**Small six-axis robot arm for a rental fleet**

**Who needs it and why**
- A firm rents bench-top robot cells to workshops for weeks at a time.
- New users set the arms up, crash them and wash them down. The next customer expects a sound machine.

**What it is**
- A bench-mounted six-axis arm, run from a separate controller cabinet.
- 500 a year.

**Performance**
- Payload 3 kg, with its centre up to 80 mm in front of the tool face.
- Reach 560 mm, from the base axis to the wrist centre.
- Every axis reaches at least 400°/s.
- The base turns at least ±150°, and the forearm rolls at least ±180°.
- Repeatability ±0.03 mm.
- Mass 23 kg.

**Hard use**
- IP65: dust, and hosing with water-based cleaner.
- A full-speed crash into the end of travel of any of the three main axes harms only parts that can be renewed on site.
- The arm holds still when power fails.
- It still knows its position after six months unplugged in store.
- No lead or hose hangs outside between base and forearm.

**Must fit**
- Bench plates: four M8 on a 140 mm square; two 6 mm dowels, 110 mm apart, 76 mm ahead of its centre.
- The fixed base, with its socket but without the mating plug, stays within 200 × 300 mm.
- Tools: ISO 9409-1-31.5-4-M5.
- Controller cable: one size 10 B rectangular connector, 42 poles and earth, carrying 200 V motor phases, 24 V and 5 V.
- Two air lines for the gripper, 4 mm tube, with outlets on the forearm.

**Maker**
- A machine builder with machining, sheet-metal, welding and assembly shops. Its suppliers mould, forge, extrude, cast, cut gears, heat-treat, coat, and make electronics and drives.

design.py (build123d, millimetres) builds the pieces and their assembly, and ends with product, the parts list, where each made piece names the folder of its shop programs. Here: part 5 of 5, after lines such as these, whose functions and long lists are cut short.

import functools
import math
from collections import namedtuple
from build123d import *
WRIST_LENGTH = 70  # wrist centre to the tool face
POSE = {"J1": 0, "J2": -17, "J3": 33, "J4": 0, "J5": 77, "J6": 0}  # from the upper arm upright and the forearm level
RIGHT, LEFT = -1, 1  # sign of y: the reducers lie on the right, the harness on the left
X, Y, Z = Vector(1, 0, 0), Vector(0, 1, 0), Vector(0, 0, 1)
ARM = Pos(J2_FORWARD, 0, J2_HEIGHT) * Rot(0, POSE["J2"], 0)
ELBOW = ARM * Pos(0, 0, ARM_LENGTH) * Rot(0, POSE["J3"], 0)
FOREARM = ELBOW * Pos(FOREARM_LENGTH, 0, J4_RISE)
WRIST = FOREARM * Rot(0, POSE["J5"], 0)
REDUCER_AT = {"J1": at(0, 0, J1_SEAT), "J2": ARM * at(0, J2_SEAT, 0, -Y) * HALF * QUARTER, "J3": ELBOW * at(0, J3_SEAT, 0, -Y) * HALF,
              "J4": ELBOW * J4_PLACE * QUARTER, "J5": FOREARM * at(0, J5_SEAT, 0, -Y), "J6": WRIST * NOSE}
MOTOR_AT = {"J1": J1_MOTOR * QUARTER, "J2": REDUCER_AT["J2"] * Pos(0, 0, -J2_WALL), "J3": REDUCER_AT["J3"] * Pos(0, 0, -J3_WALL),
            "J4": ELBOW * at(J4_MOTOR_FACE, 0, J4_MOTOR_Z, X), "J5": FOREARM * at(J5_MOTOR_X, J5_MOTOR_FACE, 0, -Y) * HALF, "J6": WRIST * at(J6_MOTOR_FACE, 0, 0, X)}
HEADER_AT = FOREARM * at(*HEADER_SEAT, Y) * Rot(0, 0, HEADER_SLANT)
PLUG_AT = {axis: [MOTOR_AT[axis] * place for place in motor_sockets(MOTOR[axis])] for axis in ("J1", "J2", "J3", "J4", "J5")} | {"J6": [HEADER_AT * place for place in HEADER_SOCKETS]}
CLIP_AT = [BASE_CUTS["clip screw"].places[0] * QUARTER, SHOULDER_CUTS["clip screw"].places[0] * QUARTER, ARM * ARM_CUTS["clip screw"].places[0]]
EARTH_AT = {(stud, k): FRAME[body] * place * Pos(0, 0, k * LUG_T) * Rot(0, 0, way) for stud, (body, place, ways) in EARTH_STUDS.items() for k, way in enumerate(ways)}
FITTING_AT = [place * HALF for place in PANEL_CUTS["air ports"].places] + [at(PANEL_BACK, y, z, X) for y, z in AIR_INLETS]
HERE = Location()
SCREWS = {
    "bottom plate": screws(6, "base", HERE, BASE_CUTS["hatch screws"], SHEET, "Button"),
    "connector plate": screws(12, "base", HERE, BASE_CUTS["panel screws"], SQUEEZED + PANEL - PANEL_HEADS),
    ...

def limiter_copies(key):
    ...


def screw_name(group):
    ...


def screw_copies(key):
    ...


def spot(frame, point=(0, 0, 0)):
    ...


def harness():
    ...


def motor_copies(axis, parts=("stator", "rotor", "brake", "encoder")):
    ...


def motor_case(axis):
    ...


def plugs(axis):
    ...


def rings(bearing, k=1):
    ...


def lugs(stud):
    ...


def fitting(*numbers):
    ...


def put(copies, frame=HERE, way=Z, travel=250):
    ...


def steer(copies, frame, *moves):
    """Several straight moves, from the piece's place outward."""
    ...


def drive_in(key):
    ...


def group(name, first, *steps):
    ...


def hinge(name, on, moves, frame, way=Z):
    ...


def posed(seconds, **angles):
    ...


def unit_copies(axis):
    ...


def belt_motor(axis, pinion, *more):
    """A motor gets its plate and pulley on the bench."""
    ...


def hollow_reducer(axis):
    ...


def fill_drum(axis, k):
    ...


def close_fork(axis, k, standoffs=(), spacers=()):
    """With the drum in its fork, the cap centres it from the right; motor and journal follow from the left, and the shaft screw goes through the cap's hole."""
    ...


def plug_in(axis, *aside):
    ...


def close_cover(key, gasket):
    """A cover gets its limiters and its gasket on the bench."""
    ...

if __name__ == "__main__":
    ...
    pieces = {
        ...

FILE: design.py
        **{screw_name(s): {"bought": f"{ {'Cap': 'ISO4762', 'Button': 'ISO7380', 'Set': 'ISO4026'}[s.kind]} M{s.d:g}x{s.length}"} for s in SCREWS.values()},
    }

    bodies = {
        "base": ["Base-1"],
        "shoulder": ["Shoulder-1", "J1 reducer output-1", "J1 sleeve-1", "Saddle gasket-1", "Saddle plate-1", "Zero pin plug-1", "J2 cap-1", "J2 O-ring-1", "J2 reducer output-1", "Journal-1",
                     "Support bearing inner ring-1", "Cable clip-2", *lugs("shoulder"), "Grease bung-1", "J2 stop pin-1"],
        "upper arm": ["Upper arm-1", "J2 pad-1", "J2 buffer-1", "J2 buffer-2", "J2 reducer flexspline-1", *motor_case("J2"), *plugs("J2"), "Cable guide-1", "Cable tie-1", "Support bearing outer ring-1", "Lip seal-1",
                      "J3 cap-1", "J3 O-ring-1", "J3 reducer output-1", "Journal-2", "Support bearing inner ring-2", "Cable clip-3", *lugs("arm"), "Grease bung-2",
                      "J3 stop pin-1", "Spacer-1", "Spacer-2", "Lead bracket-1", "Bracket tie-1"],
        "elbow": ["Elbow housing-1", "J3 reducer flexspline-1", *motor_case("J3"), *plugs("J3"), "Standoff-5", "Standoff-6", "Cable guide-2", "Cable tie-2", "Support bearing outer ring-2", "Lip seal-2",
                  *motor_case("J4"), *plugs("J4"), "J4 motor plate-1", "Bell mouth-1", "J4 belt-1", "J4 reducer housing-1", *lugs("elbow"), "Lead bracket-2", "Bracket tie-2", "Motor tie-1", "J3 buffer-1"],
        "forearm": ["Forearm-1", "J4 reducer output-1", "J4 sleeve-1", "Throat cap-1", *motor_case("J5"), *plugs("J5"), "J5 motor plate-1", "J5 belt-1", "J5 reducer circular spline-1", "J5 carrier-1",
                    "J5 input cover-1", "J5 bearing outer ring-1", "Input bearing outer ring-1", "Wrist bearing cap-1", "Wrist shim-1", "Wrist seal-1", "Wrist bearing outer ring-1",
                    "Small clip-1", "Coil clip-1", *lugs("forearm"), "Outlet foot-1", "Air outlet-1", "Air outlet-2", "Air fitting-1", "Air fitting-2", "J6 header-1", *plugs("J6")],
        "wrist": ["Wrist body-1", "J5 reducer flexspline-1", "J5 bearing inner ring-1", "Pilot bearing outer ring-1", "Wrist bearing inner ring-1", "Cable bush-1",
                  "Wrist journal-1", "J5 seal-1", *motor_case("J6"), "J6 reducer housing-1", "Flange seal-1"],
        "flange": ["Tool flange-1", "J6 reducer flexspline-1"],
        "J1 input": ["J1 reducer input shaft-1", "J1 pulley-1"], "J1 rotor": ["400 W motor rotor-1", "J1 motor pulley-1"],
        "J2 rotor": ["400 W motor rotor-2", "J2 reducer wave generator-1"], "J3 rotor": ["200 W motor rotor-1", "J3 reducer wave generator-1"],
        "J4 input": ["J4 reducer input shaft-1", "J4 pulley-1"], "J4 rotor": ["50 W motor rotor-1", "J4 motor pulley-1"],
        "J5 input": ["J5 input shaft-1", "J5 reducer wave generator-1", "J5 pulley-1", "Pilot bearing inner ring-1", "Input bearing inner ring-1"], "J5 rotor": ["50 W motor rotor-2", "Wrist motor pulley-1"],
        "J6 rotor": ["30 W round motor rotor-1", "J6 reducer wave generator-1"],
    }
    for key, group_of_screws in SCREWS.items():
        bodies[group_of_screws.body] += screw_copies(key)
    covers = {"elbow cap": "Elbow gasket-1", "left forearm cover": "Forearm gasket-1", "right forearm cover": "Forearm gasket-2", "left arm cover": "Left arm gasket-1",
              "right arm cover": "Right arm gasket-1", "left shoulder cover": "Shoulder gasket-1", "right shoulder cover": "Shoulder gasket-2"}
    for key, gasket in covers.items():
        bodies[SCREWS[key].body] += [f"{key.capitalize()}-1", gasket, *limiter_copies(key)]

    # The belts are endless. Those of J1 and J5 are laid round the driven wheel, wound onto the open end of the motor's pulley with the motor slid in, and tightened in the slots;
    # that of J4 is hung on its wheel, and the motor brings its chamfered pulley into it.
    # The flanges of reducers, motors and journals, the shim and the stop pins of J2 and J3 go on with a film of sealant, and that of J1 is pressed in with retaining compound
    order = [
        {"put": ["Base-1"]}, put("J1 stop pin-1"), put("J1 buffer-1"),
        belt_motor("J1", "J1 motor pulley-1"), steer("@J1 drive", HERE, -Z * 0.5, X * 55, -Z * 200), drive_in("J1 plate"),
        hollow_reducer("J1"), put("@J1 gear"), drive_in("J1 reducer"), {"put": ["J1 belt-1"], "in_place": "wound"},
        put("Shoulder-1"), drive_in("J1 output"), put("J1 sleeve-1", travel=300), drive_in("J1 sleeve"), put("Saddle gasket-1"), put("Saddle plate-1"), drive_in("saddle plate"),
        group("upper arm", "Upper arm-1", *fill_drum("J2", 1), put("J2 pad-1", ARM, -X), drive_in("J2 pad"), put(["J2 buffer-1", "J2 buffer-2"], way=Y)),
        put("@upper arm"), *close_fork("J2", 1, spacers=[put(["Spacer-1", "Spacer-2"], way=Y)]), put("J2 stop pin-1", way=Y), drive_in("J2 stop pin"),
        belt_motor("J4", "J4 motor pulley-1", put("Bell mouth-1", MOTOR_AT["J4"])), hollow_reducer("J4"),
        group("elbow", "Elbow housing-1", put("@J4 gear", ELBOW, X), drive_in("J4 reducer"), put("J4 belt-1", ELBOW, -X), steer("@J4 drive", ELBOW, -Z * 0.4, -X * 82, Z * 13, -X * 100),
              drive_in("J4 plate"), plug_in("J4"), {"put": ["Motor tie-1"], "in_place": "tied"}, steer(lugs("elbow"), ELBOW, -X * 50, Z * 15, -X * 100), drive_in("elbow earth"), *fill_drum("J3", 2),
              put("J3 buffer-1", way=-Y)),
        put("@elbow", ARM), *close_fork("J3", 2, standoffs=[put(["Standoff-5", "Standoff-6"], way=Y)]), put("J3 stop pin-1", way=-Y), drive_in("J3 stop pin"),
        put("Forearm-1", FOREARM, X), drive_in("J4 output"), put("J4 sleeve-1", FOREARM, X, 320), drive_in("J4 sleeve"), put("Throat cap-1", FOREARM, X),
        put("Outlet foot-1", FOREARM), *[put(f"Air outlet-{k}", FOREARM) for k in (1, 2)], *[steer(f"Air fitting-{k}", FOREARM, -Z * 15, Y * side * 100) for k, side in ((1, RIGHT), (2, LEFT))],
        # The J6 motor is screwed to its reducer on the bench; its leads are fed through the nose and out at the left side, and are drawn after it as it goes in.
        group("J6 drive", unit_copies("J6"), put(motor_copies("J6"), WRIST, -X), drive_in("J6 motor"), drive_in("J6 shaft"), put("Flange seal-1", WRIST, X)),
        group("wrist", "Wrist body-1", put("J5 seal-1", way=-Y), put("@J6 drive", WRIST, X), drive_in("J6 reducer"), put("Tool flange-1", WRIST, X), drive_in("tool flange")),
        group("J5 carrier", "J5 carrier-1", put(rings("J5 bearing"), way=Y)), group("J5 input", "J5 input shaft-1", put("J5 reducer wave generator-1", way=-Y)),
        group("J5 cover", "J5 input cover-1", put(rings("Input bearing"), way=Y)),
        group("bearing cap", "Wrist bearing cap-1", put(rings("Wrist bearing"), way=-Y), put("Wrist seal-1", way=-Y)),
        # The J6 leads go out through the left eye first, and lie in the leg's groove while the wrist comes up into the fork; journal, shim and cap are threaded over them.
        put("@wrist", FOREARM, -Z, 90), put("Wrist journal-1", way=Y), drive_in("J5 journal"),
        put("@J5 carrier", way=-Y), put(rings("Pilot bearing"), way=-Y), put("J5 reducer flexspline-1", way=-Y), drive_in("J5 output"), put("J5 reducer circular spline-1", way=-Y),
        put("@J5 input", way=-Y), put("@J5 cover", way=-Y), drive_in("J5 reducer"), drive_in("J5 cover"), put("J5 pulley-1", way=-Y), drive_in("J5 pulley"),
        put("Wrist shim-1", way=Y), put("@bearing cap", way=Y), drive_in("J5 bearing cap"), put("Cable bush-1", way=Y),
        belt_motor("J5", "Wrist motor pulley-1"), put("@J5 drive", way=-Y), drive_in("J5 plate"), {"put": ["J5 belt-1"], "in_place": "wound"}, plug_in("J5"), plug_in("J1", -Y * 3),
        *[step for k, link in enumerate(("base", "shoulder", "arm")) for step in (put(f"Cable clip-{k + 1}", CLIP_AT[k]), drive_in(f"{link} clip"))], put("Small clip-1", way=Y), drive_in("forearm clip"),
        group("J6 header", "J6 header-1", put(plugs("J6"), HEADER_AT, X, 30)), put("@J6 header", way=Y), drive_in("J6 header"), put("Coil clip-1", way=Y), drive_in("coil clip"),

        *[step for stud in ("base", "shoulder", "arm", "forearm") for step in (*[put(lug, EARTH_AT[stud, 0]) for lug in lugs(stud)], drive_in(f"{stud} earth"))],
        group("connector plate", "Connector plate-1", put("Socket gasket-1", way=-X), put(["Robot socket housing-1", "Robot socket insert-1"], way=-X), drive_in("socket"),
              *[put(fitting(k), FITTING_AT[k - 1]) for k in (1, 2, 3, 4)], put("Earth lug-1", way=X), drive_in("earth"), put("Earth nut-1", way=-X),
              put([f"Standoff-{k}" for k in (1, 2, 3, 4)], way=X), put("Encoder board-1", way=X), drive_in("board")),
        put("Connector gasket-1", way=-X), put("@connector plate", way=-X), drive_in("connector plate"), put("Bottom gasket-1", way=-Z), put("Bottom plate-1", way=-Z), drive_in("bottom plate"),
        *[step for key, gasket in covers.items() for step in close_cover(key, gasket)], put("Zero pin plug-1", way=-Y),
    ]

    product = {
        "name": "Six-axis robot arm, 3 kg, 560 mm",
        "yearly": 500,
        "pieces": pieces,
        "bodies": bodies,
        "joins": [
            *[[a, b, "press"] for a, b in (
                ("Support bearing outer ring-1", "Upper arm-1"), ("Lip seal-1", "Upper arm-1"), ("Support bearing outer ring-2", "Elbow housing-1"), ("Lip seal-2", "Elbow housing-1"),
                ("Wrist bearing outer ring-1", "Wrist bearing cap-1"), ("Pilot bearing outer ring-1", "Wrist body-1"), ("J5 bearing outer ring-1", "J5 carrier-1"),
                ("Input bearing outer ring-1", "J5 input cover-1"), ("J5 reducer wave generator-1", "J5 input shaft-1"), ("Cable bush-1", "Wrist journal-1"),
                ("Flange seal-1", "J6 reducer housing-1"), ("Bell mouth-1", "J4 motor plate-1"), ("Zero pin plug-1", "Shoulder-1"), ("Throat cap-1", "Forearm-1"),
                ("Grease bung-1", "J2 cap-1"), ("Grease bung-2", "J3 cap-1"), ("J1 stop pin-1", "Base-1"), ("J1 buffer-1", "J1 stop pin-1"),
                ("Wrist seal-1", "Wrist bearing cap-1"), ("J5 seal-1", "Wrist body-1"))],
            *[[copy, f"{key.capitalize()}-1", "press"] for key in covers for copy in limiter_copies(key)],
            *[[plug, "J6 header-1" if axis == "J6" else motor_case(axis)[-1], "snap"] for axis in PLUG_AT for plug in plugs(axis)],
            *[[f"Cable tie-{k}", f"Cable guide-{k}", "tie"] for k in (1, 2)], *[[f"Bracket tie-{k}", f"Lead bracket-{k}", "tie"] for k in (1, 2)], ["Motor tie-1", motor_case("J4")[1], "tie"],
            *[[f"J2 buffer-{k}", "Upper arm-1", "glue"] for k in (1, 2)], ["J3 buffer-1", "J3 reducer flexspline-1", "glue"],
        ],
        "joints": [
            hinge("J1", "base", "shoulder", REDUCER_AT["J1"]), hinge("J2", "shoulder", "upper arm", ARM, Y), hinge("J3", "upper arm", "elbow", ELBOW, Y),
            hinge("J4", "elbow", "forearm", REDUCER_AT["J4"]), hinge("J5", "forearm", "wrist", WRIST, Y), hinge("J6", "wrist", "flange", REDUCER_AT["J6"]),
            hinge("J1 input", "base", "J1 input", REDUCER_AT["J1"]), hinge("J1 rotor", "base", "J1 rotor", MOTOR_AT["J1"]),
            hinge("J2 rotor", "upper arm", "J2 rotor", ARM, Y), hinge("J3 rotor", "elbow", "J3 rotor", ELBOW, Y),
            hinge("J4 input", "elbow", "J4 input", REDUCER_AT["J4"]), hinge("J4 rotor", "elbow", "J4 rotor", MOTOR_AT["J4"]),
            hinge("J5 input", "forearm", "J5 input", REDUCER_AT["J5"], -Z), hinge("J5 rotor", "forearm", "J5 rotor", MOTOR_AT["J5"], -Z),
            hinge("J6 rotor", "wrist", "J6 rotor", MOTOR_AT["J6"]),
        ],
        "couples": [
            *[{"follows": f"{axis} {fast}", "drive": axis, "ratio": ratio, "between": unit_copies(axis)[:0:-1], "unit": True}
              for axis, fast, ratio in (("J1", "input", -50), ("J2", "rotor", -81), ("J3", "rotor", -51), ("J4", "input", -50), ("J5", "input", -80), ("J6", "rotor", -50))],
            *[{"follows": f"{axis} rotor", "drive": f"{axis} input", "between": [pinion, f"{axis} pulley-1"], "belt": f"{axis} belt-1"}
              for axis, pinion in (("J1", "J1 motor pulley-1"), ("J4", "J4 motor pulley-1"), ("J5", "Wrist motor pulley-1"))],
        ],
        # Each rating is the lesser of the reducer's own and of motor torque x ratio (80, 81, 51, 75, 57.6, 50) x 0.7.
        # The seals of the J4 unit take 0.088 N m at its input, which leaves (0.16 x 1.5 - 0.088) x 50 x 0.7 = 5.3; 3 kg at 80 mm from the flange ask 4.6 of J4 and J5, and the J5 seals 0.2 more.
        "drives": [{"joint": axis, "by": motor_copies(axis)[:2], "rated": rated, "peak": peak, "speed": speed, "brake": True}
                   for axis, rated, peak, speed in (("J1", 39, 98, 450), ("J2", 63, 137, 440), ("J3", 22.8, 56, 525), ("J4", 5.3, 18, 480), ("J5", 5.4, 16, 600), ("J6", 3.3, 8.3, 720))],
        "tools": [{"on": "Tool flange-1", "at": spot(WRIST, (WRIST_LENGTH, 0, 0)), "payload_kg": 3}],
        # All rails come from the controller's cabinet through the robot socket (10 A a pin):
        #   motor phases, 200 V: one servo drive an axis; J1 and J2 2.8 A (8.5 A peak), J3 1.6 A (4.9), on 0.5 mm2; J4 to J6 0.6 A (1.8), on 0.2 mm2; the six orange leads
        #   brakes, 24 V: one output of each drive, 0.3 A each, a pair in the same orange lead; they close by their springs when the supply is off
        #   encoders, 5 V, 0.6 A in all, with their RS-485 bus: socket to encoder board, then the grey lead from motor to motor;
        #   its five cores arrive in one row of each encoder plug and leave from the other, and the encoder bridges the rows
        #   turn counters, 3.6 V, 0.3 mA: in the grey lead; the 5 V rail feeds them while the robot is on, and the 2.4 Ah lithium cell on the encoder board only while it is off;
        #   the controller reads the cell on a sense core and warns at 3.2 V, and a 0.47 F capacitor keeps the counts for 40 minutes while the cell is changed with the power off
        #   protective earth: the green-and-yellow leads, 1.5 mm2, from the socket to connector plate, base and shoulder, on to the upper arm, and from there to elbow and forearm (0.03 ohm);
        #   the wrist by a 0.5 mm2 wire from the forearm's stud to the J6 header, and on in the J6 lead
        # The wires go through the J4 sleeve with their contacts crimped on, and get their plugs behind it; at J2 and J3 the journal is threaded over the finished harness.
        # The stop buttons on cabinet and pendant cut the six drives and the brake supply on two channels. The blue leads are the two air tubes.
        "cables": harness(),
        "order": order,
        "show": [
            posed(1.2, J1=-60, J2=30, J3=5, J5=55, J6=-60), posed(0.5, J2=48, J3=10, J5=32), posed(0.5, J2=30, J3=5, J5=55),
            posed(1.3, J1=10, J2=-10, J3=-25, J4=120, J5=-50, J6=120), posed(0.9, J4=-90, J6=-240),
            posed(1.3, J1=110, J2=30, J3=5, J4=0, J5=55, J6=20), posed(0.5, J2=48, J3=10, J5=32), posed(1.3, **POSE),
        ],
        "stands": False,
        "mounted": ["Base-1"],
        "spec": {"grams": 23000, "ip": 65, "mates": [["Tool flange-1", "PCD 31.5"]]},
    }
